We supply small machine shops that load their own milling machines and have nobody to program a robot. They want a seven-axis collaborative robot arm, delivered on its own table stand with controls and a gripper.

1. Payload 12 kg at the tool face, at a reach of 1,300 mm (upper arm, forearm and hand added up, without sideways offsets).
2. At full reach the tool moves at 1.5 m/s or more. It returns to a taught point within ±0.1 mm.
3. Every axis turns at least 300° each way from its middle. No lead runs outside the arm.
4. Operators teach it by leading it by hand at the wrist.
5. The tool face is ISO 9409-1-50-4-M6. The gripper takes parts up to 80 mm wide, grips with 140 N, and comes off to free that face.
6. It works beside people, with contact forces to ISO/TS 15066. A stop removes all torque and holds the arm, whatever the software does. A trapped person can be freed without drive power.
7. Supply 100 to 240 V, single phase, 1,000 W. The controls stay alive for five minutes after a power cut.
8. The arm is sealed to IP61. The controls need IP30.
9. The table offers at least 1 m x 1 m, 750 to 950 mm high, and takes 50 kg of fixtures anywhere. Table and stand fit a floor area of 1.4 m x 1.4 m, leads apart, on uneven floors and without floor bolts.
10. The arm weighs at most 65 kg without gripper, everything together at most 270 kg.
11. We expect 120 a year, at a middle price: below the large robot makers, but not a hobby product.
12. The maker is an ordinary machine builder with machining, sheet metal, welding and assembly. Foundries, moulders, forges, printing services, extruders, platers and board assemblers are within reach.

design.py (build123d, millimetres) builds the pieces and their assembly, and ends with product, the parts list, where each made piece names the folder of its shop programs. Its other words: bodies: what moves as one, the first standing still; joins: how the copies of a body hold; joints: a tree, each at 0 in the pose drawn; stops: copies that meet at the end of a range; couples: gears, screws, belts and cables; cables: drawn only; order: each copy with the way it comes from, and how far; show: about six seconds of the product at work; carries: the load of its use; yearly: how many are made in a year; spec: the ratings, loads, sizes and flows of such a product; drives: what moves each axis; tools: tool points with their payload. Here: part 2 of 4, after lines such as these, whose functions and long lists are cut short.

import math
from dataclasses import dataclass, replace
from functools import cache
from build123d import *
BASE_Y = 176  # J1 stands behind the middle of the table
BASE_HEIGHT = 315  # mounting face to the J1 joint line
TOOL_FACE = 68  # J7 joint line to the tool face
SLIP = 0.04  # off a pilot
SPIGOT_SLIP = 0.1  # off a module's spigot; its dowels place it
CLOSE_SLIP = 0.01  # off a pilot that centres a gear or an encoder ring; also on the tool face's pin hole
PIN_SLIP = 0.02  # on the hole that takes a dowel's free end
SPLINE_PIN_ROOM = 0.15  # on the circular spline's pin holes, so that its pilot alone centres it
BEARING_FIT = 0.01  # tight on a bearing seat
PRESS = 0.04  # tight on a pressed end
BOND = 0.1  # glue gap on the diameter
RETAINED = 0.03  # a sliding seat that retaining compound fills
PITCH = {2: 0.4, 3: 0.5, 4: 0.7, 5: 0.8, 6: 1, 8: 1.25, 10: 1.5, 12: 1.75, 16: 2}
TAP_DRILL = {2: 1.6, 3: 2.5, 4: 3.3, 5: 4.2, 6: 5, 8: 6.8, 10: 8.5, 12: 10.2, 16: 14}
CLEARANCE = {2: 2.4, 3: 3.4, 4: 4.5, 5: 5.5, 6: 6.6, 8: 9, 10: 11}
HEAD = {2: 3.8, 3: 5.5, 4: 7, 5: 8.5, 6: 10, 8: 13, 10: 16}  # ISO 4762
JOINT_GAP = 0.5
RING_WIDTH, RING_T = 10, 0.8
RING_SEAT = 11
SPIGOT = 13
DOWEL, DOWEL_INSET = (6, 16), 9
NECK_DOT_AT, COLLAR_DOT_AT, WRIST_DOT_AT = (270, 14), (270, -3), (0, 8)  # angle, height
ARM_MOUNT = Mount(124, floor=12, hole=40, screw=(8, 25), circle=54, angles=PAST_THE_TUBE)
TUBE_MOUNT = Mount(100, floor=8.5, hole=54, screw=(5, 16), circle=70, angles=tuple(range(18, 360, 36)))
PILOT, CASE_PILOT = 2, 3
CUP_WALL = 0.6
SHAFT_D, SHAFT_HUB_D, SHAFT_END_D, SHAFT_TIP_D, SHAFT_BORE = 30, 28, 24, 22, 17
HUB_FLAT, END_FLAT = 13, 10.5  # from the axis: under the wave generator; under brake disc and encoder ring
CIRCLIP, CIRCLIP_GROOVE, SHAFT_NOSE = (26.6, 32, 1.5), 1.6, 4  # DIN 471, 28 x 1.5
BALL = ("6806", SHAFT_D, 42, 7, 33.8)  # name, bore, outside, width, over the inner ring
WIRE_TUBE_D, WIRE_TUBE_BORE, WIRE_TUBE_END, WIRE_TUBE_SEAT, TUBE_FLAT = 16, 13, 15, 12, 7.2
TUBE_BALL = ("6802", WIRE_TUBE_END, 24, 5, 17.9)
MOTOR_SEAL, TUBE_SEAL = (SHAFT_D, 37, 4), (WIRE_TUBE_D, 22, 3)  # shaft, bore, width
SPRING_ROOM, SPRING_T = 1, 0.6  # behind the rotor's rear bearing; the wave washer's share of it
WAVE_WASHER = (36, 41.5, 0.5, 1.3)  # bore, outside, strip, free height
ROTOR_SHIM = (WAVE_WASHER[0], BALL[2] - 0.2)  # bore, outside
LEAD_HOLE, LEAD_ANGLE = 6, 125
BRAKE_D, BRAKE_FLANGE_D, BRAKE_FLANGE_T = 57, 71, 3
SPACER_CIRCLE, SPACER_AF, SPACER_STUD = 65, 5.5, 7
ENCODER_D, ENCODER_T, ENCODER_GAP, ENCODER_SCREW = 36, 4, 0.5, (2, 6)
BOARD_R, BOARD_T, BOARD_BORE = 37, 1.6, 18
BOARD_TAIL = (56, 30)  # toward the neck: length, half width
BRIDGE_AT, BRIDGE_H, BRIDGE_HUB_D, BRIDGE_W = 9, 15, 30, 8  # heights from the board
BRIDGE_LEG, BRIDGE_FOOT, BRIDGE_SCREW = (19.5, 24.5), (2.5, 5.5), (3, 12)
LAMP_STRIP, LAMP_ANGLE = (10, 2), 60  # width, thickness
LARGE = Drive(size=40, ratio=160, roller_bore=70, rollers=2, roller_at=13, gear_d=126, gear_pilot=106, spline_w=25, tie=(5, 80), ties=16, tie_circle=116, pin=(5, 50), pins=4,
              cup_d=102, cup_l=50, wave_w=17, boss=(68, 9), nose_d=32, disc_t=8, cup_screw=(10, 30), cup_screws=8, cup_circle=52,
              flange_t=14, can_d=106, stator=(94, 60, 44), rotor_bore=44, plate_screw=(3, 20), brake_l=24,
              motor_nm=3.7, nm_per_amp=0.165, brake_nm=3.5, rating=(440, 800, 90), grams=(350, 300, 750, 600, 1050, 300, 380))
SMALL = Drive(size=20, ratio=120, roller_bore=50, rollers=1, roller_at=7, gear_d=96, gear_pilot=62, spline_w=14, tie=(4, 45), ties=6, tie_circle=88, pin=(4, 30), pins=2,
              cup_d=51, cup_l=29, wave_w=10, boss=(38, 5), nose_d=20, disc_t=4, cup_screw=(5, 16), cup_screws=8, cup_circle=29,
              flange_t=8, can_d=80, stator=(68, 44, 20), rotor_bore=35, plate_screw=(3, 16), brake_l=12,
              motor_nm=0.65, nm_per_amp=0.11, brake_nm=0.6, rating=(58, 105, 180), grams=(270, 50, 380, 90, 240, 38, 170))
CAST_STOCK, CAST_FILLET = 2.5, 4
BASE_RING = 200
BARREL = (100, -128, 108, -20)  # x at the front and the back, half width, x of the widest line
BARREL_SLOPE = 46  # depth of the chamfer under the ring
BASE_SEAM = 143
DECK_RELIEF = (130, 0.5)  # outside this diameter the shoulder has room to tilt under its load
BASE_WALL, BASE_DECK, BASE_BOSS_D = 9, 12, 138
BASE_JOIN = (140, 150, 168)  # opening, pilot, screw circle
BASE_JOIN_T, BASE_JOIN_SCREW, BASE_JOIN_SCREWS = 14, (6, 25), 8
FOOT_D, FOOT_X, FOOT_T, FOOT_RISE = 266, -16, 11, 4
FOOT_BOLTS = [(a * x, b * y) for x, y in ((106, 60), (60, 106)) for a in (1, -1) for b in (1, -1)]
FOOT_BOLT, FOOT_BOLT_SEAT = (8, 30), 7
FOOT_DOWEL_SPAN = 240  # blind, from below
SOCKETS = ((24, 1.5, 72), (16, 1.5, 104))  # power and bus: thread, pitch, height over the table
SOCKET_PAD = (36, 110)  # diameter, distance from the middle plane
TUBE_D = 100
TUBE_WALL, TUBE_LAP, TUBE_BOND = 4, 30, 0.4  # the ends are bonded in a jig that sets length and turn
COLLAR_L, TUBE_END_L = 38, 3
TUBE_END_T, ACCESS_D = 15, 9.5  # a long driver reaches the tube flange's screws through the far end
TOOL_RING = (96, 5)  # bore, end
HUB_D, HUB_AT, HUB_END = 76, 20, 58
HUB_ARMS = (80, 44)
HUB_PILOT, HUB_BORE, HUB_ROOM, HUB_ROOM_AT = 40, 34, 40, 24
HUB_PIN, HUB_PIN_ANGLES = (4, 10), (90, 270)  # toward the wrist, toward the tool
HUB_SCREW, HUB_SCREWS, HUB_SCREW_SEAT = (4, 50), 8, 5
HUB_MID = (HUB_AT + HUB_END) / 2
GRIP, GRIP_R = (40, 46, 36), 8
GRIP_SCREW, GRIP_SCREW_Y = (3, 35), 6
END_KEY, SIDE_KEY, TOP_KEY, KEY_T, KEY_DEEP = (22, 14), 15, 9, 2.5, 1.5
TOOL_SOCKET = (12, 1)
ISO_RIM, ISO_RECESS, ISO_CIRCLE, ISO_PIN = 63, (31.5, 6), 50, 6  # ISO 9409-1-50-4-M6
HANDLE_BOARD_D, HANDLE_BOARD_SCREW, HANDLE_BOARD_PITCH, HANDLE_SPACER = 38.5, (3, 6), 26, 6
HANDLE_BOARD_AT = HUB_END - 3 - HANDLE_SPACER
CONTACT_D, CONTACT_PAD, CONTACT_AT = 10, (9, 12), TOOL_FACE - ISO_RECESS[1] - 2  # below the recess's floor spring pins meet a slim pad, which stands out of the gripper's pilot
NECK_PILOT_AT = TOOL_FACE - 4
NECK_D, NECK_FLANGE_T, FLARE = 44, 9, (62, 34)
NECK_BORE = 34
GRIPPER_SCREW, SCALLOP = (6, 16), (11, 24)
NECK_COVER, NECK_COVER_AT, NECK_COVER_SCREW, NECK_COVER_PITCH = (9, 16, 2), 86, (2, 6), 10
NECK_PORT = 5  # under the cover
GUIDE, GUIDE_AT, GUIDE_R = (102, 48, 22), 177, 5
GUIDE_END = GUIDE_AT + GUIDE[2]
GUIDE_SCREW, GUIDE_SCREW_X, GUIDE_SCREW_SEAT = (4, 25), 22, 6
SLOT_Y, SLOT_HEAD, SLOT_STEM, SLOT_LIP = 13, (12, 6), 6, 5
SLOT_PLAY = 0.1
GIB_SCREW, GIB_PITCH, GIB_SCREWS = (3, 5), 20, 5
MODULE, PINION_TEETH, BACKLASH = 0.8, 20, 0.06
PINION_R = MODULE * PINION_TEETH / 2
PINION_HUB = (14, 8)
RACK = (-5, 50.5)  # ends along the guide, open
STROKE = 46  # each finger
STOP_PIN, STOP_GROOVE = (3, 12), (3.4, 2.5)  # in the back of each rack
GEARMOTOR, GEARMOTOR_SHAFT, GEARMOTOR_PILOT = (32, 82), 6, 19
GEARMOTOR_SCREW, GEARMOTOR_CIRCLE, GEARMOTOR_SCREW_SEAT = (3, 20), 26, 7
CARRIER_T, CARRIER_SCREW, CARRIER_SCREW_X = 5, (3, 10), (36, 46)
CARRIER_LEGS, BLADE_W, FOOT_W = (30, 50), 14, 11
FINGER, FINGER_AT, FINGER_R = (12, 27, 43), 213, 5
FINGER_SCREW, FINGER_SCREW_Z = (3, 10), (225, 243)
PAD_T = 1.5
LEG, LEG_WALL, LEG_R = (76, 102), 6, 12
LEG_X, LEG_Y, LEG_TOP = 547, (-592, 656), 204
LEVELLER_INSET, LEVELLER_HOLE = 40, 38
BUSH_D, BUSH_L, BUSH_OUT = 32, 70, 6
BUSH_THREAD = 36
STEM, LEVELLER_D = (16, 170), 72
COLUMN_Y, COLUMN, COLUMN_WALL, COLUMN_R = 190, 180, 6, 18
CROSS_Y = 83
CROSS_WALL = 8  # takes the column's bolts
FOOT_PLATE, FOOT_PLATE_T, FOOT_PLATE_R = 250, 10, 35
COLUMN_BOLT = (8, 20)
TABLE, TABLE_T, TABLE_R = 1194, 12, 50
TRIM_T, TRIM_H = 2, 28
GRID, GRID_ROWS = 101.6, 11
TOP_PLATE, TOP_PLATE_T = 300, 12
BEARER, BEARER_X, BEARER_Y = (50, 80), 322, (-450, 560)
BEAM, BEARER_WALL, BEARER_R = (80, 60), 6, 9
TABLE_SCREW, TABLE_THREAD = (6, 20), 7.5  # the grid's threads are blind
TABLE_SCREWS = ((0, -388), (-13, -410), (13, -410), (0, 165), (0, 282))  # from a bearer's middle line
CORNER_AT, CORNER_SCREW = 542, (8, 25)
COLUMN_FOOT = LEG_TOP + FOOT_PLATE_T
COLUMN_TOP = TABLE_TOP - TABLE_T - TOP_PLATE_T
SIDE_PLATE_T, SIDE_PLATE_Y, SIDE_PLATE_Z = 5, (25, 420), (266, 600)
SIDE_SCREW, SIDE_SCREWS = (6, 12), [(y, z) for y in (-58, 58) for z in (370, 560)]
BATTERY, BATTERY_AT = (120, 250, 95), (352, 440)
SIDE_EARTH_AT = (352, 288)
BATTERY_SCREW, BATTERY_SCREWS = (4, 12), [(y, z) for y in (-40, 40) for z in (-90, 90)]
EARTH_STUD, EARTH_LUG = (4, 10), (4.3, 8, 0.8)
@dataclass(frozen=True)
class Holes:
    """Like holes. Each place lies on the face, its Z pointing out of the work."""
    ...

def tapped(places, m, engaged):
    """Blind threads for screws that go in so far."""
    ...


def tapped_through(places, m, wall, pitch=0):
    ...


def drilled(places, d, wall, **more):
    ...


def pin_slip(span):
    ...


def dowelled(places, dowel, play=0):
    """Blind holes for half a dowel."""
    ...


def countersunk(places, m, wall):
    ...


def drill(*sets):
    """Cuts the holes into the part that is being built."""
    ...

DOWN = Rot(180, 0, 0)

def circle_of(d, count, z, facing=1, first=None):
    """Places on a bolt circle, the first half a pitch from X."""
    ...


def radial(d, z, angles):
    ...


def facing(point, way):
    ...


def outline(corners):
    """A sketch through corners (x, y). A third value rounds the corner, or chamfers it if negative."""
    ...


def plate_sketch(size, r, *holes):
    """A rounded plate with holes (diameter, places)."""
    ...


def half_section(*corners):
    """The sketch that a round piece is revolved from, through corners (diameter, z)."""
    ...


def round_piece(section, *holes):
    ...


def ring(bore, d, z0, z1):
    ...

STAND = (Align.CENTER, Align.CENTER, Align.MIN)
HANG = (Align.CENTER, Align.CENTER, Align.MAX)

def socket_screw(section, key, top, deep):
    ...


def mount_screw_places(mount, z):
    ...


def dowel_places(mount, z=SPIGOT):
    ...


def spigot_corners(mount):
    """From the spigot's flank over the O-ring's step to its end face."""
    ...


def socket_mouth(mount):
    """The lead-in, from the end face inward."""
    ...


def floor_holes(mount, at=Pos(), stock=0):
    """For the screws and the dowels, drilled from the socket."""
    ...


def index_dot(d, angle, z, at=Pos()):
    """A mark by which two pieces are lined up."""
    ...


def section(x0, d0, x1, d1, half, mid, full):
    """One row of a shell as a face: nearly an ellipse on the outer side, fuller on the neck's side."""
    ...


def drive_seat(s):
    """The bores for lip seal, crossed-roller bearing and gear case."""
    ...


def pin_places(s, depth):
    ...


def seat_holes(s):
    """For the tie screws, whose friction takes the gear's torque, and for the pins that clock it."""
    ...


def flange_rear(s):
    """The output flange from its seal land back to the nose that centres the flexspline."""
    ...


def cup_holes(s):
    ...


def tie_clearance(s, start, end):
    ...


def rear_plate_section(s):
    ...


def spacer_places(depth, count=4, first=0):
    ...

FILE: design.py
def rear_plate_holes(s):
    return (drilled(circle_of(s.plate_circle, 4, -s.brake_at, -1), CLEARANCE[s.plate_screw[0]], s.brake_at - s.plate_at),
            tapped(spacer_places(s.brake_at), 3, SPACER_STUD - BRAKE_FLANGE_T))


def make_rear_plate(s):
    return round_piece(rear_plate_section(s), *rear_plate_holes(s))


def rotor_span(s):
    return s.stator_at + 5, s.stator_end - 5


def rotor_shaft_section(s, stock=0):
    """With stock on the two bearing seats before they are ground; the front seat is also the seal's land."""
    (start, end), (_, seal_d, seal_w) = rotor_span(s), TUBE_SEAL
    seat, shoulder, hub, stub = SHAFT_D + BEARING_FIT + 2 * stock, BALL[4] - 0.8, SHAFT_HUB_D - CLOSE_SLIP, SHAFT_END_D - SLIP
    tip, tip_d = s.encoder_at + ENCODER_T, SHAFT_TIP_D - CLOSE_SLIP
    return half_section((SHAFT_BORE, -s.shaft_at - seal_w), (seal_d, -s.shaft_at - seal_w), (seal_d, -s.shaft_at, -0.3), (hub, -s.shaft_at, -0.5), (hub, -s.cup_end), (seat, -s.cup_end, -0.3 - stock),
                        (seat, 1 - s.stator_at), (shoulder, 1 - s.stator_at), (shoulder, 3 - start), (s.rotor_bore + 4, 3 - start), (s.rotor_bore + 4, -start),
                        (s.rotor_bore - RETAINED, -start), (s.rotor_bore - RETAINED, -end, -0.5), (shoulder, -end), (shoulder, -s.rear_ball_at), (seat, -s.rear_ball_at),
                        (seat, -s.brake_at, -0.3 - stock), (stub, -s.brake_at), (stub, -s.encoder_at, -0.3), (tip_d, -s.encoder_at), (tip_d, -tip, -0.3), (SHAFT_BORE, -tip, -0.3))


def make_rotor_shaft(s):
    with BuildPart() as shaft:
        revolve(rotor_shaft_section(s), Axis.Z)
        add(ring(CIRCLIP[0], SHAFT_D, -s.wave_at, CIRCLIP_GROOVE - s.wave_at), mode=Mode.SUBTRACT)
        with Locations((HUB_FLAT, 0, -s.cup_end)):
            Box(3, SHAFT_D, s.cup_end, align=(Align.MIN, Align.CENTER, Align.MIN), mode=Mode.SUBTRACT)
        with Locations((END_FLAT, 0, -s.brake_at)):
            Box(3, SHAFT_D, s.brake_at, align=(Align.MIN, Align.CENTER, Align.MAX), mode=Mode.SUBTRACT)
    return shaft.part


def with_hub(section, d, flat):
    """A round piece whose bore has the shaft's flat."""
    with BuildPart() as piece:
        revolve(section, Axis.Z)
        with BuildSketch():
            Circle(d / 2)
            split(bisect_by=Plane.YZ.offset(flat + CLOSE_SLIP), keep=Keep.BOTTOM)
        extrude(amount=-200, mode=Mode.SUBTRACT)
    return piece.part


def wire_tube_section(s):
    front, rear, turned = WIRE_TUBE_END + PRESS, WIRE_TUBE_END - CLOSE_SLIP, s.nose_end + 1
    return half_section((WIRE_TUBE_BORE, -s.tube_at), (front, -s.tube_at, -0.3), (front, -turned), (WIRE_TUBE_D, -turned), (WIRE_TUBE_D, -s.tube_shoulder, -0.2),
                        (rear, -s.tube_shoulder), (rear, -s.tube_end, -0.3), (WIRE_TUBE_BORE, -s.tube_end, -0.3))


def make_wire_tube(s):
    """Turns with the output: it shields the wires from the rotor, and carries the output encoder's ring beside a bearing of its own."""
    with BuildPart() as tube:
        revolve(wire_tube_section(s), Axis.Z)
        with Locations((TUBE_FLAT, 0, -s.tube_shoulder)):
            Box(2, WIRE_TUBE_D, ENCODER_T, align=(Align.MIN, Align.CENTER, Align.MAX), mode=Mode.SUBTRACT)
    return tube.part


def make_roller_ring(s, outer):
    pitch_d = (s.roller_bore + s.roller_d) / 2
    return ring(*((pitch_d + 0.1, s.roller_d) if outer else (s.roller_bore, pitch_d - 0.1)), -s.roller_end, -s.roller_at)


def make_flexspline(s):
    inside, floor = s.cup_d - 2 * CUP_WALL, s.cup_at + 2
    section = half_section((s.nose_d, -s.cup_at), (s.boss[0], -s.cup_at), (s.boss[0], -floor), (s.cup_d, -floor), (s.cup_d, -s.cup_end), (inside, -s.cup_end),
                           (inside, -floor - 1), (s.boss[0], -floor - 1), (s.boss[0], -s.nose_end), (s.nose_d, -s.nose_end))
    return round_piece(section, drilled(circle_of(s.cup_circle, s.cup_screws, -s.nose_end, -1), CLEARANCE[s.cup_screw[0]], s.boss[1]))


def make_circular_spline(s):
    bore, pilot = s.cup_d + 0.2, s.gear_pilot - CLOSE_SLIP
    section = half_section((bore, PILOT - s.spline_at), (pilot, PILOT - s.spline_at), (pilot, -s.spline_at), (s.gear_d, -s.spline_at), (s.gear_d, -s.carrier_at),
                           (pilot, -s.carrier_at), (pilot, -s.cup_end), (bore, -s.cup_end))
    return round_piece(section, tie_clearance(s, s.spline_at, s.carrier_at), drilled(pin_places(s, s.carrier_at), s.pin[0] + SPLINE_PIN_ROOM, s.carrier_at - s.spline_at))


def make_wave_generator(s):
    d = s.cup_d - 2 * CUP_WALL - 0.2
    return with_hub(half_section((0, -s.wave_at), (d, -s.wave_at), (d, -s.cup_end), (0, -s.cup_end)), SHAFT_HUB_D, HUB_FLAT)


def make_stator(s):
    return ring(s.stator[1], s.stator[0] - RETAINED, -s.stator_end, -s.stator_at)


def make_rotor(s):
    start, end = rotor_span(s)
    return ring(s.rotor_bore, s.stator[1] - 1, -end, -start)


def make_wave_spring():
    return ring(*WAVE_WASHER[:2], 0, SPRING_T)


def make_rotor_shim():
    """Picked to set the wave washer just short of flat: when the wave generator pushes back, the flat washer stops the rotor."""
    return ring(*ROTOR_SHIM, SPRING_T, SPRING_ROOM)


def make_brake(s):
    """Coil, springs and armature, on a square flange."""
    with BuildPart() as brake:
        with BuildSketch(Plane.XY.offset(-s.brake_at)):
            Circle(BRAKE_FLANGE_D / 2)
            Rectangle(BRAKE_D + 1, BRAKE_D + 1, rotation=45, mode=Mode.INTERSECT)
        extrude(amount=-BRAKE_FLANGE_T)
        with Locations((0, 0, -s.brake_at)):
            Cylinder(BRAKE_D / 2, s.brake_l, align=HANG)
            Cylinder(15.5, s.brake_l, align=HANG, mode=Mode.SUBTRACT)
        with Locations((0, 0, -s.brake_at - BRAKE_FLANGE_T)):
            Cylinder(25.5, 2.2, align=HANG, mode=Mode.SUBTRACT)
        drill(drilled(spacer_places(s.brake_at + BRAKE_FLANGE_T), CLEARANCE[3], BRAKE_FLANGE_T))
    return brake.part


def make_brake_disc(s):
    """Floats on the shaft's flat, between its shoulder and the encoder ring."""
    start, disc, end = s.brake_at + 0.1, s.brake_at + BRAKE_FLANGE_T + 0.1, s.encoder_at - 0.1
    return with_hub(half_section((0, -start), (30, -start), (30, -disc), (50, -disc), (50, -disc - 2), (30, -disc - 2), (30, -end), (0, -end)), SHAFT_END_D, END_FLAT)


def make_spacer(length):
    """Hexagon spacer, M3 stud below and M3 thread on top."""
    with BuildPart() as spacer:
        with BuildSketch():
            RegularPolygon(SPACER_AF / 2, 6, major_radius=False)
        extrude(amount=length)
        Cylinder(1.5, SPACER_STUD, align=HANG)
        with Locations((0, 0, length)):
            Cylinder(1.5, min(length - 1, 9), align=HANG, mode=Mode.SUBTRACT)
    return spacer.part


def encoder_thread(bore):
    return drilled(radial(ENCODER_D, ENCODER_T / 2, [0]), ENCODER_SCREW[0], (ENCODER_D - bore) / 2)


def encoder_screw_place(flat):
    return radial(2 * (flat + ENCODER_SCREW[1]), ENCODER_T / 2, [0])[0]


def make_encoder_ring(bore):
    """Sits against a shoulder; its set screw bears on a flat."""
    return round_piece(half_section((bore, 0), (ENCODER_D, 0), (ENCODER_D, ENCODER_T), (bore, ENCODER_T)), encoder_thread(bore))


def make_status_lamp(s):
    """Stuck on the motor carrier, behind the light panel."""
    width, thick = LAMP_STRIP
    with BuildPart() as lamp:
        section = half_section((s.can_d, -s.lamp_at), (s.can_d + 2 * thick, -s.lamp_at), (s.can_d + 2 * thick, -s.lamp_at - width), (s.can_d, -s.lamp_at - width))
        revolve(Rot(0, 0, -LAMP_ANGLE / 2) * section, Axis.Z, LAMP_ANGLE)
    return lamp.part


def make_block(size, r=0.5):
    with BuildPart() as block:
        with BuildSketch():
            RectangleRounded(*size[:2], r)
        extrude(amount=size[2])
    return block.part


def board_outline():
    length, half = BOARD_TAIL
    with BuildSketch() as sketch:
        with BuildLine():
            Polyline((0, BOARD_R), (-20, BOARD_R), (-length, half), (-length, -half), (-20, -BOARD_R), (0, -BOARD_R))
            ThreePointArc((0, -BOARD_R), (BOARD_R, 0), (0, BOARD_R))
        make_face()
        fillet(sketch.vertices().group_by(Axis.X)[0], 3)
    return sketch.face()


def make_drive_board():
    with BuildPart() as board:
        extrude(board_outline(), BOARD_T, dir=(0, 0, 1))
        with Locations((0, 0, BOARD_T)):
            Hole(BOARD_BORE / 2)
            with PolarLocations(SPACER_CIRCLE / 2, 4):
                Hole(1.6)
    return board.part


def bridge_outline():
    with BuildSketch() as sketch:
        SlotCenterToCenter(SPACER_CIRCLE, BRIDGE_W, rotation=90)
        Circle(BRIDGE_HUB_D / 2)
        fillet([v for v in sketch.vertices() if abs(v.Y) < BRIDGE_HUB_D / 2 and abs(v.Y) > 1], 6)
    return sketch.face()


def bridge_holes():
    return drilled(circle_of(SPACER_CIRCLE, 2, BRIDGE_FOOT[1]), CLEARANCE[BRIDGE_SCREW[0]], BRIDGE_FOOT[1])


BRIDGE_PAD = (SPACER_CIRCLE - BRIDGE_W) / 2  # outside this it stands on the board
BRIDGE_LIP = (TUBE_BALL[2] - 3, BRIDGE_AT + TUBE_BALL[3])  # bore, height


def make_encoder_bridge():
    """Holds the wire tube's bearing over the output encoder. It finds its place on the tube before its screws are tightened."""
    with BuildPart() as bridge:
        extrude(bridge_outline(), BRIDGE_H, dir=(0, 0, 1))
        Box(BRIDGE_HUB_D, 2 * BRIDGE_PAD, BRIDGE_FOOT[0], align=STAND, mode=Mode.SUBTRACT)
        Box(BRIDGE_HUB_D + 2, 2 * BRIDGE_LEG[0], BRIDGE_AT, align=STAND, mode=Mode.SUBTRACT)
        with Locations(*[(0, side * (BRIDGE_LEG[1] + 10), BRIDGE_FOOT[1]) for side in (1, -1)]):
            Box(BRIDGE_HUB_D, 20, BRIDGE_H, align=STAND, mode=Mode.SUBTRACT)
        seat, (lip, lip_at) = TUBE_BALL[2] - BEARING_FIT, BRIDGE_LIP
        revolve(half_section((0, BRIDGE_AT), (seat + 0.6, BRIDGE_AT), (seat, BRIDGE_AT + 0.3), (seat, lip_at), (lip, lip_at), (lip, BRIDGE_H), (0, BRIDGE_H)), Axis.Z, mode=Mode.SUBTRACT)
        drill(bridge_holes())
    return bridge.part


# ================================================================ base
def barrel_row(depth, wall=0):
    front, back, half, mid = BARREL
    return front - wall, depth, back + wall, depth, half - wall, mid, 2


def barrel(start, end, wall=0):
    with BuildPart() as body:
        extrude(section(*barrel_row(start, wall)), end - start, dir=(0, 0, -1))
    return body.part


def upper_barrel(end, wall=0):
    """Round under the ring, then chamfered out to the barrel's egg shape."""
    r = BASE_RING / 2 - wall
    with BuildPart() as body:
        loft([section(r, 0, -r, 0, r, 0, 2), section(*barrel_row(BARREL_SLOPE, wall)), section(*barrel_row(end, wall))], ruled=True)
    return body.part


def upper_base_bay():
    with BuildPart() as room:
        add(upper_barrel(BASE_SEAM - BASE_JOIN_T - 4, BASE_WALL))
        fillet(room.edges().group_by(Axis.Z)[0], CAST_FILLET)
        split(bisect_by=Plane.XY.offset(-BASE_DECK), keep=Keep.BOTTOM)
        fillet(room.edges().group_by(Axis.Z)[-1], CAST_FILLET)
        revolve(half_section((0, 0), (BASE_BOSS_D + 40, 0), (BASE_BOSS_D, -20), (BASE_BOSS_D, -LARGE.seat_at - CAST_STOCK), (0, -LARGE.seat_at - CAST_STOCK)), Axis.Z, mode=Mode.SUBTRACT)
    return room.part


def base_dowel_places(way=1):
    return circle_of(BASE_JOIN[2], 2, -BASE_SEAM, way, first=0)


def base_join_holes():
    m, length = BASE_JOIN_SCREW
    return tapped(circle_of(BASE_JOIN[2], BASE_JOIN_SCREWS, -BASE_SEAM, -1), m, length - BASE_JOIN_T), dowelled(base_dowel_places(-1), DOWEL, pin_slip(BASE_JOIN[2]))


def make_upper_base():
    opening, pilot, _ = BASE_JOIN
    with BuildPart() as base:
        add(upper_barrel(BASE_SEAM))
        add(upper_base_bay(), mode=Mode.SUBTRACT)
        revolve(drive_seat(LARGE), Axis.Z, mode=Mode.SUBTRACT)
        revolve(half_section((0, -BASE_SEAM), (pilot + 1, -BASE_SEAM), (pilot, 0.5 - BASE_SEAM), (pilot, 4 - BASE_SEAM), (opening, 4 - BASE_SEAM),
                             (opening, 30 - BASE_SEAM), (0, 30 - BASE_SEAM)), Axis.Z, mode=Mode.SUBTRACT)
        relief, deep = DECK_RELIEF
        revolve(half_section((relief - 2, 1 - deep), (relief, -deep), (FOOT_D, -deep), (FOOT_D, 1 - deep)), Axis.Z, mode=Mode.SUBTRACT)
        drill(*seat_holes(LARGE), *base_join_holes())
    return base.part


def foot_bolt_places(z):
    return [Pos(FOOT_X + x, y, z) for x, y in FOOT_BOLTS]


def socket_places():
    """On the right side of the barrel."""
    return [facing((BARREL[3], SOCKET_PAD[1], height - BASE_HEIGHT), (0, 1, 0)) for _, _, height in SOCKETS]


def lower_base_holes():
    flange_top = FOOT_T + FOOT_RISE
    return (drilled(circle_of(BASE_JOIN[2], BASE_JOIN_SCREWS, -BASE_SEAM), CLEARANCE[BASE_JOIN_SCREW[0]], BASE_JOIN_T),
            drilled(foot_bolt_places(flange_top - BASE_HEIGHT), CLEARANCE[FOOT_BOLT[0]], flange_top, seat=(HEAD[FOOT_BOLT[0]] + 1, flange_top - FOOT_BOLT_SEAT)),
            dowelled(base_dowel_places(), DOWEL), dowelled([Pos(FOOT_X, 0) * place for place in circle_of(FOOT_DOWEL_SPAN, 2, -BASE_HEIGHT, -1, first=0)], DOWEL, pin_slip(FOOT_DOWEL_SPAN)),
            *(tapped_through([place], m, BASE_WALL + 4, pitch) for place, (m, pitch, _) in zip(socket_places(), SOCKETS)))


def lower_base_body(stock=0):
    bottom = -BASE_HEIGHT
    with BuildPart() as body:
        add(barrel(BASE_SEAM - stock, BASE_HEIGHT - 2))
        add(Pos(FOOT_X, 0) * round_piece(half_section((0, bottom - stock), (FOOT_D, bottom - stock), (FOOT_D, bottom + FOOT_T, 3), (FOOT_D - 64, bottom + FOOT_T + FOOT_RISE), (0, bottom + FOOT_T + FOOT_RISE))))
        low, high = (height for _, _, height in SOCKETS)
        with BuildSketch(Plane.XZ.offset(-SOCKET_PAD[1])):
            with Locations((BARREL[3], bottom + (low + high) / 2)):
                SlotCenterToCenter(high - low, SOCKET_PAD[0], rotation=90)
        extrude(amount=8, taper=-3)
    return body.part


def lower_base_bay():
    with BuildPart() as room:
        add(barrel(BASE_SEAM + BASE_JOIN_T + CAST_STOCK, BASE_HEIGHT + 1, BASE_WALL))
        fillet(room.edges().group_by(Axis.Z)[-1], CAST_FILLET)
    return room.part


def make_lower_base():
    opening, pilot, screws = BASE_JOIN
    under = BASE_SEAM + BASE_JOIN_T
    with BuildPart() as base:
        add(lower_base_body())
        revolve(half_section((0, -BASE_SEAM), (pilot - SLIP, -BASE_SEAM), (pilot - SLIP, 3 - BASE_SEAM, -0.5), (0, 3 - BASE_SEAM)), Axis.Z)
        add(lower_base_bay(), mode=Mode.SUBTRACT)
        revolve(half_section((0, 0), (opening, 0), (opening, -under), (screws + 12, -under), (screws + 12, -under - 8), (0, -under - 8)), Axis.Z, mode=Mode.SUBTRACT)
        drill(*lower_base_holes())
    return base.part

def make_socket(m):
    """A panel socket with its plug in place; the thread points to -Z."""
    return round_piece(half_section((0, -10), (m, -10), (m, 0), (m + 6, 0), (m + 6, 3), (m, 3), (m, 8), (m + 4, 8), (m + 4, m, -1), (m / 2 + 4, m), (m / 2, m + 12), (0, m + 12)))


# ================================================================ tubes
TUBE_SEAT = TUBE_D - 2 * TUBE_WALL - TUBE_BOND


def make_tube(length):
    return ring(TUBE_D - 2 * TUBE_WALL, TUBE_D, 0, length)


def tube_flange_section():
    mount, end = TUBE_MOUNT, RING_SEAT + TUBE_LAP
    return half_section(*reversed(socket_mouth(mount)), (TUBE_D - 2 * RING_T, JOINT_GAP), (TUBE_D - 2 * RING_T, RING_SEAT), (TUBE_SEAT, RING_SEAT), (TUBE_SEAT, end, -1),
                        (TUBE_SEAT - 8, end, -0.5), (TUBE_SEAT - 8, mount.floor_at, 2), (mount.hole, mount.floor_at, -0.5), (mount.hole, SPIGOT, -0.5), (mount.spigot_d, SPIGOT))


def make_tube_flange():
    """Bonded into a tube's inboard end; it goes over the roll drive's output flange."""
    return round_piece(tube_flange_section(), *floor_holes(TUBE_MOUNT))


def tube_end_section(mount):
    """The shoulder ends on the joint line, clear of the neck's rim, so that only the spigot's face seats."""
    d, back = mount.ring_d, SPIGOT - TUBE_END_T
    length = COLLAR_L if d > TUBE_D else TUBE_END_L
    collar = [(TUBE_D + 2, -length), (d, 14 - length, 14), (d, 0)] if d > TUBE_D else [(TUBE_D, -length), (TUBE_D, 0)]
    return half_section((TUBE_SEAT - 8, -length - TUBE_LAP, -0.5), (TUBE_SEAT, -length - TUBE_LAP, -1), (TUBE_SEAT, -length), *collar, (mount.spigot_d - SPIGOT_SLIP, 0),
                        *spigot_corners(mount), (mount.hole - 4, SPIGOT, -0.5), (mount.hole - 4, back, -0.5), (TUBE_SEAT - 8, back, 1))


def tube_end_holes(mount):
    return (dowelled(dowel_places(mount), DOWEL), tapped_through(mount_screw_places(mount, SPIGOT), mount.screw[0], TUBE_END_T),
            drilled(mount_screw_places(TUBE_MOUNT, SPIGOT), ACCESS_D, TUBE_END_T))


def collar_dots(mount):
    return [index_dot(mount.ring_d, *COLLAR_DOT_AT)] * (mount is ARM_MOUNT)


def make_tube_end(mount):
    """Bonded into a tube's outboard end; the next housing's neck goes over it."""
    return round_piece(tube_end_section(mount), *tube_end_holes(mount), *collar_dots(mount))


# ================================================================ handle
def wrist_flange_section():
    bore, end = TOOL_RING
    return half_section(*flange_rear(SMALL), (bore - BOND, JOINT_GAP, -0.3), (bore - BOND, end), (TUBE_D, end), (TUBE_D, end + 11, 9), (HUB_D + 2, HUB_AT),
                        (HUB_PILOT, HUB_AT, -0.4), (HUB_PILOT, HUB_AT - 4), (WIRE_TUBE_BORE, HUB_AT - 4, -2))


def hub_screw_places(z, way=1):
    return circle_of(ISO_CIRCLE, HUB_SCREWS, z, way)


def hub_pin_places(z, way=1):
    return circle_of(ISO_CIRCLE, 1, z, way, HUB_PIN_ANGLES[z > HUB_MID])


def wrist_flange_holes():
    m, length = HUB_SCREW
    return (cup_holes(SMALL), index_dot(TUBE_D, *WRIST_DOT_AT), tapped(hub_screw_places(HUB_AT), m, length - (TOOL_FACE - HUB_SCREW_SEAT - HUB_AT)),
            dowelled(hub_pin_places(HUB_AT), HUB_PIN, PIN_SLIP))


def make_wrist_flange():
    """The output flange of J7; its rim is the white collar over the handle."""
    return round_piece(wrist_flange_section(), *wrist_flange_holes())


def tool_ring_section():
    bore, end = TOOL_RING
    return half_section((bore, 1), (TUBE_D, 1, -0.3), (TUBE_D, end), (bore, end, -0.3))


def make_tool_ring():
    return round_piece(tool_ring_section())


def grip_places():
    """The end faces of the hub's arms: X along the tool axis, Z outward."""
    return [Rot(0, 0, turn) * Plane((HUB_ARMS[0] / 2, 0, HUB_MID), x_dir=(0, 0, 1), z_dir=(1, 0, 0)).location for turn in (0, 180)]


def grip_screw_places(z):
    return [Pos(0, side * GRIP_SCREW_Y, z) for side in (1, -1)]


GRIP_SCREW_SEAT = GRIP[0] - KEY_DEEP - 9
GRIP_LEAD_AT = (-10, 0)
TOOL_SOCKET_AT = facing((0, -HUB_D / 2 + 1, HUB_MID), (0, -1, 0))


def handle_hub_outline():
    with BuildSketch() as sketch:
        Circle(HUB_D / 2)
        Rectangle(*HUB_ARMS)
        fillet([v for v in sketch.vertices() if abs(v.X) < HUB_D / 2 - 1 and abs(v.Y) > 1], 5.5)
    return sketch.face()


def handle_hub_holes():
    m, length = GRIP_SCREW
    wall = (HUB_D - HUB_ROOM) / 2 + 1
    return (drilled(hub_screw_places(HUB_AT, -1), CLEARANCE[HUB_SCREW[0]], HUB_END - HUB_AT), dowelled(hub_pin_places(HUB_AT, -1), HUB_PIN), dowelled(hub_pin_places(HUB_END), HUB_PIN),
            tapped([arm * p for arm in grip_places() for p in grip_screw_places(0)], m, length - GRIP_SCREW_SEAT),
            drilled([arm * Pos(*GRIP_LEAD_AT) for arm in grip_places()], LEAD_HOLE, wall + 3),
            replace(tapped_through([TOOL_SOCKET_AT], TOOL_SOCKET[0], wall + 1, TOOL_SOCKET[1]), seat=(20, 1)))


def make_handle_hub():
    with BuildPart() as hub:
        extrude(Pos(0, 0, HUB_AT) * handle_hub_outline(), HUB_END - HUB_AT, dir=(0, 0, 1))
        revolve(half_section((0, HUB_AT - 3), (HUB_PILOT - SLIP, HUB_AT - 3, -0.4), (HUB_PILOT - SLIP, HUB_AT), (0, HUB_AT)), Axis.Z)
        with Locations((0, 0, HUB_END)):
            CounterBoreHole(HUB_BORE / 2, HUB_ROOM / 2, HUB_END - HUB_ROOM_AT)
        drill(*handle_hub_holes())
    return hub.part


def key_places():
    """On a grip: the end key, a key on each flank, and two on top."""
    length, width, height = GRIP
    flanks = [facing((0, side * width / 2, length / 2), (0, side, 0)) for side in (1, -1)]
    return Pos(0, 0, length) * Rot(0, 0, 90), flanks, [facing((-height / 2, side * 7, length / 2), (-1, 0, 0)) for side in (1, -1)]


def make_grip():
    """Z points away from the hub. Its screws lie under the end key."""
    length, width, height = GRIP
    end, flanks, top = key_places()
    with BuildPart() as grip:
        with BuildSketch():
            RectangleRounded(height, width, GRIP_R)
        extrude(amount=length)
        fillet(grip.edges().group_by(Axis.Z)[-1], GRIP_R - 2)
        with BuildSketch():
            RectangleRounded(height - 8, width - 8, GRIP_R - 4)
            SlotCenterToCenter(2 * GRIP_SCREW_Y, 10, rotation=90, mode=Mode.SUBTRACT)
        extrude(amount=length - 5, mode=Mode.SUBTRACT)
        with BuildSketch(Plane(end)):
            RectangleRounded(END_KEY[0] + 0.6, END_KEY[1] + 0.6, 4.3)
        extrude(amount=-KEY_DEEP, mode=Mode.SUBTRACT)
        drill(drilled(flanks, 4, 4, seat=(SIDE_KEY + 0.6, KEY_DEEP)), drilled(top, 4, 4, seat=(TOP_KEY + 0.6, KEY_DEEP)),
              drilled(grip_screw_places(length), CLEARANCE[3], length, seat=(6.2, length - GRIP_SCREW_SEAT)), drilled([Pos(-5.5, 0, length - KEY_DEEP)], 3, 5))
    return grip.part


def make_round_key(d):
    return round_piece(half_section((0, 0), (d, 0), (d, KEY_T, 0.8), (0, KEY_T)))


def make_tool_socket():
    m = TOOL_SOCKET[0]
    return round_piece(half_section((0, -10), (m, -10), (m, 0), (m + 4, 0), (m + 4, 3), (m, 3), (m, 9, -1), (0, 9)))


def tool_flange_section():
    """ISO 9409-1-50-4-M6."""
    recess, deep = ISO_RECESS
    return half_section((CONTACT_D, HUB_END - 3, -0.5), (HUB_ROOM - SLIP, HUB_END - 3, -0.4), (HUB_ROOM - SLIP, HUB_END), (ISO_RIM - 0.02, HUB_END, -0.3), (ISO_RIM - 0.02, TOOL_FACE, -0.5),
                        (recess, TOOL_FACE, -0.4), (recess, TOOL_FACE - deep), (CONTACT_D, TOOL_FACE - deep, -0.5))


def iso_screw_places(z, way=1):
    return circle_of(ISO_CIRCLE, 4, z, way, first=45)


def iso_pin_place(z):
    return Pos(ISO_CIRCLE / 2, 0, z)


def handle_board_places(z):
    return circle_of(HANDLE_BOARD_PITCH, 2, z, -1, first=-45)


def tool_flange_holes():
    thick = TOOL_FACE - HUB_END
    return (dowelled(hub_pin_places(HUB_END, -1), HUB_PIN, PIN_SLIP), drilled(hub_screw_places(TOOL_FACE), CLEARANCE[HUB_SCREW[0]], thick, seat=(HEAD[HUB_SCREW[0]] + 1, HUB_SCREW_SEAT)),
            tapped_through(iso_screw_places(TOOL_FACE), GRIPPER_SCREW[0], thick),
            drilled([iso_pin_place(TOOL_FACE)], ISO_PIN + CLOSE_SLIP, thick, reamed=True),
            tapped_through([p * DOWN for p in handle_board_places(TOOL_FACE - ISO_RECESS[1])], HANDLE_BOARD_SCREW[0], thick - ISO_RECESS[1] + 3))


def make_tool_flange():
    return round_piece(tool_flange_section(), *tool_flange_holes())


def make_tool_contacts():
    """Four spring pins in a sealed barrel, which stands on the handle board; drawn at their working height."""
    length = CONTACT_AT - HANDLE_BOARD_AT
    return round_piece(half_section((0, 0), (CONTACT_D - BOND, 0), (CONTACT_D - BOND, length, -0.5), (0, length)))


def make_handle_board():
    return round_piece(half_section((0, 0), (HANDLE_BOARD_D, 0), (HANDLE_BOARD_D, BOARD_T), (0, BOARD_T)), drilled(circle_of(HANDLE_BOARD_PITCH, 2, BOARD_T, first=45), 3.2, BOARD_T))


# ================================================================ gripper: the fingers slide along X
def gripper_neck_section():
    flange_end, (flare_d, flare_l) = TOOL_FACE + NECK_FLANGE_T, FLARE
    pilot = ISO_RECESS[0] - SLIP
    with BuildSketch() as sketch:
        with BuildLine():
            Polyline((NECK_D / 2, GUIDE_AT - flare_l), (NECK_D / 2, flange_end), (ISO_RIM / 2 - 0.5, flange_end), (ISO_RIM / 2, flange_end - 0.5), (ISO_RIM / 2, TOOL_FACE), (pilot / 2, TOOL_FACE),
                     (pilot / 2, NECK_PILOT_AT + 0.5), (pilot / 2 - 0.5, NECK_PILOT_AT), (CONTACT_PAD[0] / 2, NECK_PILOT_AT), (CONTACT_PAD[0] / 2, flange_end), (NECK_BORE / 2, flange_end),
                     (NECK_BORE / 2, GUIDE_AT), (flare_d / 2, GUIDE_AT), (flare_d / 2, GUIDE_AT - 1))
            TangentArc((NECK_D / 2, GUIDE_AT - flare_l), (flare_d / 2, GUIDE_AT - 1), tangent=(0, 1))
        make_face()
    return Plane.XZ * sketch.face()


def guide_screw_places(z, way=1):
    return circle_of(2 * GUIDE_SCREW_X, 2, z, way, first=0)


def gripper_neck_holes():
    m, length = GUIDE_SCREW
    return (drilled(iso_screw_places(TOOL_FACE, -1), CLEARANCE[GRIPPER_SCREW[0]], NECK_FLANGE_T - 0.6),
            Holes((iso_pin_place(TOOL_FACE) * DOWN,), ISO_PIN, 6, reamed=True),
            tapped(guide_screw_places(GUIDE_AT), m, length - GUIDE[2] + GUIDE_SCREW_SEAT))


def neck_cover_places(d, spacing=NECK_COVER_PITCH):
    return [radial(d, NECK_COVER_AT + side * spacing / 2, [-90])[0] for side in (1, -1)[:1 + bool(spacing)]]


def neck_port_holes():
    """Through the port the gearmotor's lead is drawn clear while the neck goes on."""
    wall = (NECK_D - NECK_BORE) / 2
    return drilled(neck_cover_places(NECK_D, 0), NECK_PORT, wall), tapped_through(neck_cover_places(NECK_D), NECK_COVER_SCREW[0], wall)


def make_neck_cover():
    width, length, thick = NECK_COVER
    with BuildPart() as cover:
        with BuildSketch(Plane.XZ.offset(NECK_D / 2 + thick)):
            with Locations((0, NECK_COVER_AT)):
                RectangleRounded(width, length, 3)
        extrude(amount=-2 * thick)
        Cylinder(NECK_D / 2, GUIDE_AT, align=STAND, mode=Mode.SUBTRACT)
        drill(drilled(neck_cover_places(NECK_D + 2 * thick), CLEARANCE[NECK_COVER_SCREW[0]], thick))
    return cover.part


def make_contact_pad():
    d, length = CONTACT_PAD
    return round_piece(half_section((0, 0), (d - BOND, 0), (d - BOND, length, -0.5), (0, length)))


def scallops():
    """Room for the heads of the flange's screws."""
    return [place * Pos(-SCALLOP[0] / 2, 0, TOOL_FACE + NECK_FLANGE_T + SCALLOP[1] / 2) * Rot(0, 90, 0) * plate_sketch(SCALLOP[::-1], 2.5) for place in iso_screw_places(0)]


def make_gripper_neck():
    with BuildPart() as neck:
        revolve(gripper_neck_section(), Axis.Z)
        with Locations(*[(0, side * (GUIDE[1] / 2 + 10), GUIDE_AT) for side in (1, -1)]):
            Box(FLARE[0], 20, FLARE[1], align=HANG, mode=Mode.SUBTRACT)
        for scallop in scallops():
            extrude(scallop, 10, mode=Mode.SUBTRACT)
        drill(*gripper_neck_holes(), *neck_port_holes())
    return neck.part


RACK_LIP = GUIDE_END - SLOT_LIP  # the rack's head slides on this
RACK_TOP = RACK_LIP - SLOT_HEAD[1]
CARRIER_AT = GUIDE_END + 0.5
PINION_TOP, PINION_END = RACK_TOP + 0.3, RACK_LIP - 0.3


def gib_places():
    return [facing(((k - GIB_SCREWS // 2) * GIB_PITCH, side * GUIDE[1] / 2, RACK_LIP - SLOT_HEAD[1] / 2), (0, side, 0)) for side in (1, -1) for k in range(GIB_SCREWS)]


def gearmotor_screw_places(z):
    return circle_of(GEARMOTOR_CIRCLE, 2, z, first=0)


def stop_pin_places(z, way=1):
    return circle_of(2 * SLOT_Y, 2, z, way)


def guide_holes():
    return (drilled(stop_pin_places(GUIDE_AT, -1), STOP_PIN[0], RACK_TOP - GUIDE_AT, reamed=True), drilled(guide_screw_places(GUIDE_END), CLEARANCE[4], GUIDE[2], seat=(HEAD[4] + 1, GUIDE_SCREW_SEAT)),
            drilled(gearmotor_screw_places(GUIDE_END), CLEARANCE[3], GUIDE[2], seat=(HEAD[3] + 0.5, GEARMOTOR_SCREW_SEAT)),
            tapped_through(gib_places(), GIB_SCREW[0], GUIDE[1] / 2 - SLOT_Y - SLOT_HEAD[0] / 2))


def make_guide_body():
    with BuildPart() as guide:
        extrude(Pos(0, 0, GUIDE_AT) * plate_sketch(GUIDE[:2], GUIDE_R), GUIDE[2], dir=(0, 0, 1))
        chamfer(guide.edges().group_by(Axis.Z)[0], 1)
        with Locations(*[(0, side * SLOT_Y, RACK_TOP) for side in (1, -1)]):  # T-slots
            Box(GUIDE[0], *SLOT_HEAD, align=STAND, mode=Mode.SUBTRACT)
            Box(GUIDE[0], SLOT_STEM, GUIDE[2], align=STAND, mode=Mode.SUBTRACT)
        with Locations((0, 0, GUIDE_AT)):
            Cylinder(GEARMOTOR_PILOT / 2, RACK_LIP + 0.5 - GUIDE_AT, align=STAND, mode=Mode.SUBTRACT)
        drill(*guide_holes())
    return guide.part


def rack_gaps():
    """Where the middle of each tooth gap lies along the rack."""
    step = math.pi * MODULE
    return [k * step for k in range(math.ceil(RACK[0] / step), math.floor(RACK[1] / step) + 1)]


def rack_holes():
    m, length = CARRIER_SCREW
    return tapped([Pos(x, SLOT_Y, CARRIER_AT) for x in CARRIER_SCREW_X], m, length - CARRIER_T)


def stop_groove():
    """The pin meets its inner end when the finger is open."""
    length = STROKE + STOP_PIN[0] + 0.5
    with BuildSketch() as sketch:
        with Locations(((length - STOP_PIN[0]) / 2, SLOT_Y)):
            SlotOverall(length, STOP_GROOVE[0])
    return Pos(0, 0, RACK_TOP) * sketch.face()


def make_rack():
    lean = math.tan(math.radians(20))
    width = lambda deep: (math.pi * MODULE / 2 + BACKLASH) / 2 - deep * lean
    with BuildPart() as rack:
        with BuildSketch(Plane.YZ.offset(RACK[0])):
            with Locations((PINION_R - MODULE, RACK_TOP + SLOT_PLAY / 2)):
                Rectangle(SLOT_Y + SLOT_HEAD[0] / 2 - SLOT_PLAY - PINION_R + MODULE, SLOT_HEAD[1] - SLOT_PLAY, align=Align.MIN)
            with Locations((SLOT_Y, CARRIER_AT)):
                Rectangle(SLOT_STEM - SLOT_PLAY, CARRIER_AT - RACK_LIP + 1, align=(Align.CENTER, Align.MAX))
        extrude(amount=RACK[1] - RACK[0])
        with BuildSketch(Plane.XY.offset(RACK_TOP)):
            with Locations(*[(x, PINION_R) for x in rack_gaps()]):
                Polygon(*[(side * width(deep), deep) for side, deep in ((-1, -1.2 * MODULE), (1, -1.2 * MODULE), (1, 1.25 * MODULE), (-1, 1.25 * MODULE))], align=None)
        extrude(amount=SLOT_HEAD[1], mode=Mode.SUBTRACT)
        extrude(stop_groove(), STOP_GROOVE[1], dir=(0, 0, 1), mode=Mode.SUBTRACT)
        drill(rack_holes())
    return rack.part


def pinion_section():
    hub_d, hub_l = PINION_HUB
    return half_section((GEARMOTOR_SHAFT, RACK_TOP - hub_l, -0.3), (hub_d - 0.5, RACK_TOP - hub_l, -0.3), (hub_d - 0.5, PINION_TOP), (2 * (PINION_R + MODULE), PINION_TOP),
                        (2 * (PINION_R + MODULE), PINION_END), (GEARMOTOR_SHAFT, PINION_END, -0.3))


def pinion_holes():
    return tapped_through(radial(PINION_HUB[0] - 0.5, RACK_TOP - PINION_HUB[1] / 2, [0]), 3, (PINION_HUB[0] - GEARMOTOR_SHAFT) / 2)


def make_pinion():
    base, root, tip = PINION_R * math.cos(math.radians(20)), PINION_R - 1.25 * MODULE, PINION_R + MODULE + 0.1
    involute = lambda r: math.tan(math.acos(base / r)) - math.acos(base / r)
    half_gap = lambda r: (math.pi * MODULE / 2 + BACKLASH) / (2 * PINION_R) + involute(r) - involute(PINION_R)
    flank = [(r * math.cos(half_gap(r)), r * math.sin(half_gap(r))) for r in (base + (tip - base) * k / 4 for k in range(5))]
    foot = (root * math.cos(half_gap(base)), root * math.sin(half_gap(base)))
    with BuildSketch() as gap:
        with BuildLine() as side:
            Polyline((foot[0], 0), foot, flank[0])
            Spline(*flank)
            Line(flank[-1], (flank[-1][0], 0))
            mirror(side.line, Plane.XZ)
        make_face()
    with BuildPart() as pinion:
        revolve(pinion_section(), Axis.Z)
        with BuildSketch(Plane.XY.offset(PINION_TOP)):
            with PolarLocations(0, PINION_TEETH, 180 / PINION_TEETH):
                add(gap.sketch)
        extrude(amount=SLOT_HEAD[1], mode=Mode.SUBTRACT)
        drill(pinion_holes())
    return pinion.part


def make_gearmotor():
    d, length = GEARMOTOR
    section = half_section((0, GUIDE_AT - length), (d, GUIDE_AT - length, -1), (d, GUIDE_AT), (GEARMOTOR_PILOT - SLIP, GUIDE_AT), (GEARMOTOR_PILOT - SLIP, GUIDE_AT + 2),
                           (GEARMOTOR_SHAFT + 0.1, GUIDE_AT + 2), (GEARMOTOR_SHAFT + 0.1, GUIDE_AT - 14), (0, GUIDE_AT - 14))
    return round_piece(section, Holes(tuple(gearmotor_screw_places(GUIDE_AT)), 3, 7))


def make_gearmotor_shaft():
    with BuildPart() as shaft:
        with Locations((0, 0, RACK_LIP)):
            Cylinder(GEARMOTOR_SHAFT / 2 - 0.01, RACK_LIP - GUIDE_AT + 13.9, align=HANG)
        with Locations((GEARMOTOR_SHAFT / 2, 0, RACK_LIP)):  # flat for the set screw
            Box(1, GEARMOTOR_SHAFT, RACK_LIP - GUIDE_AT - 3, align=HANG, mode=Mode.SUBTRACT)
    return shaft.part


FINGER_IN = STROKE + PAD_T
FINGER_OUT = FINGER_IN + FINGER[0]
BLADE_IN = FINGER_OUT - CARRIER_T
BLADE_END = CARRIER_AT + CARRIER_LEGS[1]
CARRIER = Pos(FINGER_OUT, 0, CARRIER_AT) * Rot(0, 0, 180)
CARRIER_Y = (-SLOT_Y - FOOT_W / 2, BLADE_W / 2)


def finger_screw_places(x):
    return [facing((x, 0, z), (1, 0, 0)) for z in FINGER_SCREW_Z]


def finger_carrier_holes():
    return (drilled([Pos(FINGER_OUT - x, -SLOT_Y, CARRIER_T) for x in CARRIER_SCREW_X], CLEARANCE[3], CARRIER_T),
            countersunk([CARRIER.inverse() * place for place in finger_screw_places(FINGER_OUT)], FINGER_SCREW[0], CARRIER_T))


def make_finger_carrier():
    """Cut from angle. The foot reaches back to the rack on one side only, so that the two carriers pass each other."""
    (foot, blade), t = CARRIER_LEGS, CARRIER_T
    with BuildPart() as carrier:
        extrude(Pos(0, CARRIER_Y[0]) * (Plane.XZ * outline([(0, 0), (foot, 0), (foot, t), (t, t), (t, blade), (0, blade)])), CARRIER_Y[1] - CARRIER_Y[0], dir=(0, 1, 0))
        with Locations((0, -BLADE_W / 2, t)):
            Box(t, SLOT_Y, blade, align=(Align.MIN, Align.MAX, Align.MIN), mode=Mode.SUBTRACT)
        with Locations((FINGER[0], CARRIER_Y[0] + FOOT_W, 0)):
            Box(foot, 2 * SLOT_Y, t, align=Align.MIN, mode=Mode.SUBTRACT)
        drill(*finger_carrier_holes())
    return carrier.part


def finger_outline():
    return Plane.YZ.offset(FINGER_IN) * Pos(0, FINGER_AT + FINGER[2] / 2) * plate_sketch(FINGER[1:], FINGER_R)


def finger_pocket():
    return Plane.YZ.offset(BLADE_IN) * Pos(0, (FINGER_AT - 6 + BLADE_END + 2.5) / 2) * plate_sketch((BLADE_W + 0.4, BLADE_END + 2.5 - FINGER_AT + 6), 2.5)


def finger_holes():
    return tapped_through(finger_screw_places(BLADE_IN), FINGER_SCREW[0], BLADE_IN - FINGER_IN)


def make_finger():
    """Soft aluminium that the user may machine to his part."""
    with BuildPart() as finger:
        extrude(finger_outline(), FINGER[0], dir=(1, 0, 0))
        extrude(finger_pocket(), CARRIER_T, dir=(1, 0, 0), mode=Mode.SUBTRACT)
        drill(finger_holes())
    return finger.part


# ================================================================ stand
def box_tube(size, wall, r, length, plane):
    with BuildPart() as tube:
        with BuildSketch(plane):
            RectangleRounded(*size, r)
            RectangleRounded(size[0] - 2 * wall, size[1] - 2 * wall, r - wall, mode=Mode.SUBTRACT)
        extrude(amount=length / 2, both=True)
    return tube.part


def with_holes(blank, *holes):
    with BuildPart() as piece:
        add(blank)
        drill(*holes)
    return piece.part


LEG_L = LEG_Y[1] - LEG_Y[0]
LEVELLER_X = LEG_L / 2 - LEVELLER_INSET
CROSS_L = 2 * LEG_X - LEG[0]
COLUMN_L = COLUMN_TOP - COLUMN_FOOT
BEARER_L = BEARER_Y[1] - BEARER_Y[0]
BEAM_L = BEARER_X - (BEARER[0] + COLUMN) / 2


def leg_holes():
    """A leg lies along X. Both ends have threads for accessories on top, the -X end also in one flank."""
    top, ends = LEG[1] / 2, (1, -1)
    spots = [Pos(end * (LEG_L / 2 - along), y, top) for end in ends for along, y in ((135, 0), (157, 17), (157, -17), (245, 0))]
    flank = [facing((end * (LEG_L / 2 - along), side * LEG[0] / 2, z), (0, side, 0)) for end, side in ((-1, 1),) for along in (16, 49) for z in (35, -35)]
    return (drilled([Pos(end * LEVELLER_X, 0, top) for end in ends], LEVELLER_HOLE, LEG_WALL),
            drilled([Pos(end * LEVELLER_X, 0, LEG_WALL - top) for end in ends], BUSH_D + 0.5, LEG_WALL),
            tapped_through(spots, 6, LEG_WALL), tapped_through(flank, 6, LEG_WALL))


def make_leg():
    return with_holes(box_tube(LEG, LEG_WALL, LEG_R, LEG_L, Plane.YZ), *leg_holes())


def cross_tube_holes():
    """A cross tube lies along X, the column toward +Y."""
    top = LEG[1] / 2
    return (tapped_through([Pos(x, y + CROSS_Y, top) for x, y in FOOT_BOLTS if y < 0], COLUMN_BOLT[0], CROSS_WALL),
            tapped_through([Pos(side * x, y, top) for side in (1, -1) for x, y in ((170, -22), (290, -22), (342, 22))], 6, CROSS_WALL))


def make_cross_tube():
    return with_holes(box_tube(LEG, CROSS_WALL, LEG_R, CROSS_L, Plane.YZ), *cross_tube_holes())


def bush_section():
    return half_section((STEM[0] + 1, -BUSH_OUT, -0.5), (BUSH_D, -BUSH_OUT, -1), (BUSH_D, LEG_WALL), (BUSH_D + 4, LEG_WALL), (BUSH_D + 4, BUSH_L, -1),
                        (STEM[0], BUSH_L), (STEM[0], BUSH_L - BUSH_THREAD), (STEM[0] + 1, BUSH_L - BUSH_THREAD))


def make_foot_bush():
    """Threaded in its upper end, away from the weld."""
    return round_piece(bush_section())


def make_leveller():
    m, length = STEM
    section = half_section((0, 0), (LEVELLER_D, 0, -1), (LEVELLER_D, 9), (30, 24), (24, 24), (24, 36, -1), (m, 36), (m, length, -1), (0, length))
    return socket_screw(section, 8, length, 8)


def column_holes():
    """The column stands on z = 0."""
    wall = COLUMN / 2
    front = [facing((x, -wall, 58 + k * GRID), (0, -1, 0)) for x in (-40, 40) for k in range(5)]
    left = [facing((-wall, y, z - COLUMN_FOOT), (-1, 0, 0)) for y, z in SIDE_SCREWS + [(-42, COLUMN_FOOT + 20), (42, COLUMN_FOOT + 20)]]
    right = [facing((wall, y, z - COLUMN_FOOT), (1, 0, 0)) for y, z in SIDE_SCREWS]
    return tapped_through(front + left + right, 6, COLUMN_WALL)


def make_column():
    return with_holes(box_tube((COLUMN, COLUMN), COLUMN_WALL, COLUMN_R, COLUMN_L, Plane.XY.offset(COLUMN_L / 2)), column_holes())


def plate(sketch, thickness, *holes):
    with BuildPart() as piece:
        extrude(sketch, thickness, dir=(0, 0, 1))
        drill(*holes)
    return piece.part


def foot_plate_sketch():
    return plate_sketch((FOOT_PLATE, FOOT_PLATE), FOOT_PLATE_R, (CLEARANCE[8], FOOT_BOLTS), (80, [(0, 0)]))


def make_foot_plate():
    return plate(foot_plate_sketch(), FOOT_PLATE_T)


FOOT_Y = BASE_Y - FOOT_X  # the middle of the base's flange


def top_plate_sketch():
    return plate_sketch((TOP_PLATE, TOP_PLATE), 30, (80, [(0, 0)]))


def top_plate_holes():
    return tapped_through([Pos(x, y + FOOT_Y - COLUMN_Y, TOP_PLATE_T) for x, y in FOOT_BOLTS], FOOT_BOLT[0], TOP_PLATE_T)


def make_top_plate():
    return plate(top_plate_sketch(), TOP_PLATE_T, top_plate_holes())


def make_beam():
    return box_tube(BEAM, BEARER_WALL, BEARER_R, BEAM_L, Plane.YZ)


def bearer_holes():
    """A bearer lies along X."""
    return tapped_through([Pos(y - sum(BEARER_Y) / 2, x, BEARER[1] / 2) for x, y in TABLE_SCREWS], TABLE_SCREW[0], BEARER_WALL)


def make_bearer():
    return with_holes(box_tube(BEARER, BEARER_WALL, BEARER_R, BEARER_L, Plane.YZ), bearer_holes())


def table_screw_places(z):
    return [Pos(side * BEARER_X + x, y, z) for side in (1, -1) for x, y in TABLE_SCREWS]


def corner_places(z):
    return [Rot(0, 0, 90 * k) * Pos(CORNER_AT, CORNER_AT, z) for k in range(4)]


def table_dowel_places(z):
    return [Pos(0, FOOT_Y) * place for place in circle_of(FOOT_DOWEL_SPAN, 2, z)]


def table_sketch():
    return plate_sketch((TABLE - 2 * TRIM_T,) * 2, TABLE_R - TRIM_T)


def table_holes():
    screws = [p.position for p in table_screw_places(0)]
    steps = [(k - GRID_ROWS // 2) * GRID for k in range(GRID_ROWS)]
    grid = [Pos(x, y, TABLE_T) for row, y in enumerate(steps) for x in steps[::(-1) ** row]
            if math.hypot(x, y - FOOT_Y) > FOOT_D / 2 + 10 and all(math.hypot(x - p.X, y - p.Y) > 14 for p in screws)]
    return (Holes(tuple(grid), TAP_DRILL[6], TABLE_THREAD + 2, 6, TABLE_THREAD, PITCH[6]), countersunk(table_screw_places(TABLE_T), TABLE_SCREW[0], TABLE_T), countersunk(corner_places(TABLE_T), CORNER_SCREW[0], TABLE_T),
            drilled([Pos(x, y + FOOT_Y, TABLE_T) for x, y in FOOT_BOLTS], CLEARANCE[FOOT_BOLT[0]], TABLE_T), dowelled(table_dowel_places(TABLE_T), DOWEL))


def make_table():
    return plate(table_sketch(), TABLE_T, *table_holes())


def make_trim():
    with BuildPart() as trim:
        with BuildSketch():
            RectangleRounded(TABLE, TABLE, TABLE_R)
            add(table_sketch(), mode=Mode.SUBTRACT)
        extrude(amount=-TRIM_H)
    return trim.part


CORNER_T = 15


def corner_sketch():
    edge = TABLE / 2 - TRIM_T - CORNER_AT - 0.2
    return outline([(edge, edge, TABLE_R - TRIM_T), (-18, edge, 3), (-18, -18, 10), (edge, -18, 3)])


def corner_holes():
    return tapped_through([Pos(0, 0, CORNER_T)], CORNER_SCREW[0], CORNER_T)

def make_corner_block():
    """Backs the trim where it is knocked."""
    return plate(corner_sketch(), CORNER_T, corner_holes())


def side_plate_sketch():
    """X runs back along the stand, Y up."""
    (y0, y1), (z0, z1) = SIDE_PLATE_Y, SIDE_PLATE_Z
    with BuildSketch() as sketch:
        add(outline([(y0, z0, 20), (y1, z0, 40), (y1, z1, 40), (y0, z1, 20)]))
        with Locations(*[(COLUMN_Y + y, z) for y, z in SIDE_SCREWS]):
            Circle(CLEARANCE[6] / 2, mode=Mode.SUBTRACT)
        with Locations(*[(BATTERY_AT[0] + y, BATTERY_AT[1] + z) for y, z in BATTERY_SCREWS], *[(y0 + 20, z) for z in (346, 432, 518)], (COLUMN_Y - 58, 336)):
            Circle(2.5, mode=Mode.SUBTRACT)
    return sketch.face()


def side_plate_holes():
    return drilled([Pos(*SIDE_EARTH_AT, SIDE_PLATE_T)], EARTH_STUD[0], SIDE_PLATE_T)


def make_side_plate():
    return plate(side_plate_sketch(), SIDE_PLATE_T, side_plate_holes())


def unit_screw_spots(size):
    return [(a * (size[0] / 2 - 12), b * (size[1] / 2 - 12)) for a in (1, -1) for b in (1, -1)]


def make_unit(size, spots):
    """A bought case that is screwed on from behind, through M4 threads in its back at z = 0."""
    return with_holes(make_block(size, 2), Holes(tuple(Pos(x, y) * DOWN for x, y in spots), 4, 9))


# ================================================================ controller
def channel(width, lip, length, thick):
    """A sheet folded to a U: its web lies on z = 0, the lips stand at the ends of Y."""
    with BuildPart() as sheet:
        with BuildSketch(Plane.YZ):
            RectangleRounded(width, 2 * lip, 2 * thick, align=(Align.CENTER, Align.MIN))
            with Locations((0, thick)):
                RectangleRounded(width - 2 * thick, 2 * lip, thick, align=(Align.CENTER, Align.MIN), mode=Mode.SUBTRACT)
            split(bisect_by=Plane.XZ.offset(-lip), keep=Keep.TOP)
        extrude(amount=length / 2, both=True)
    return sheet.part
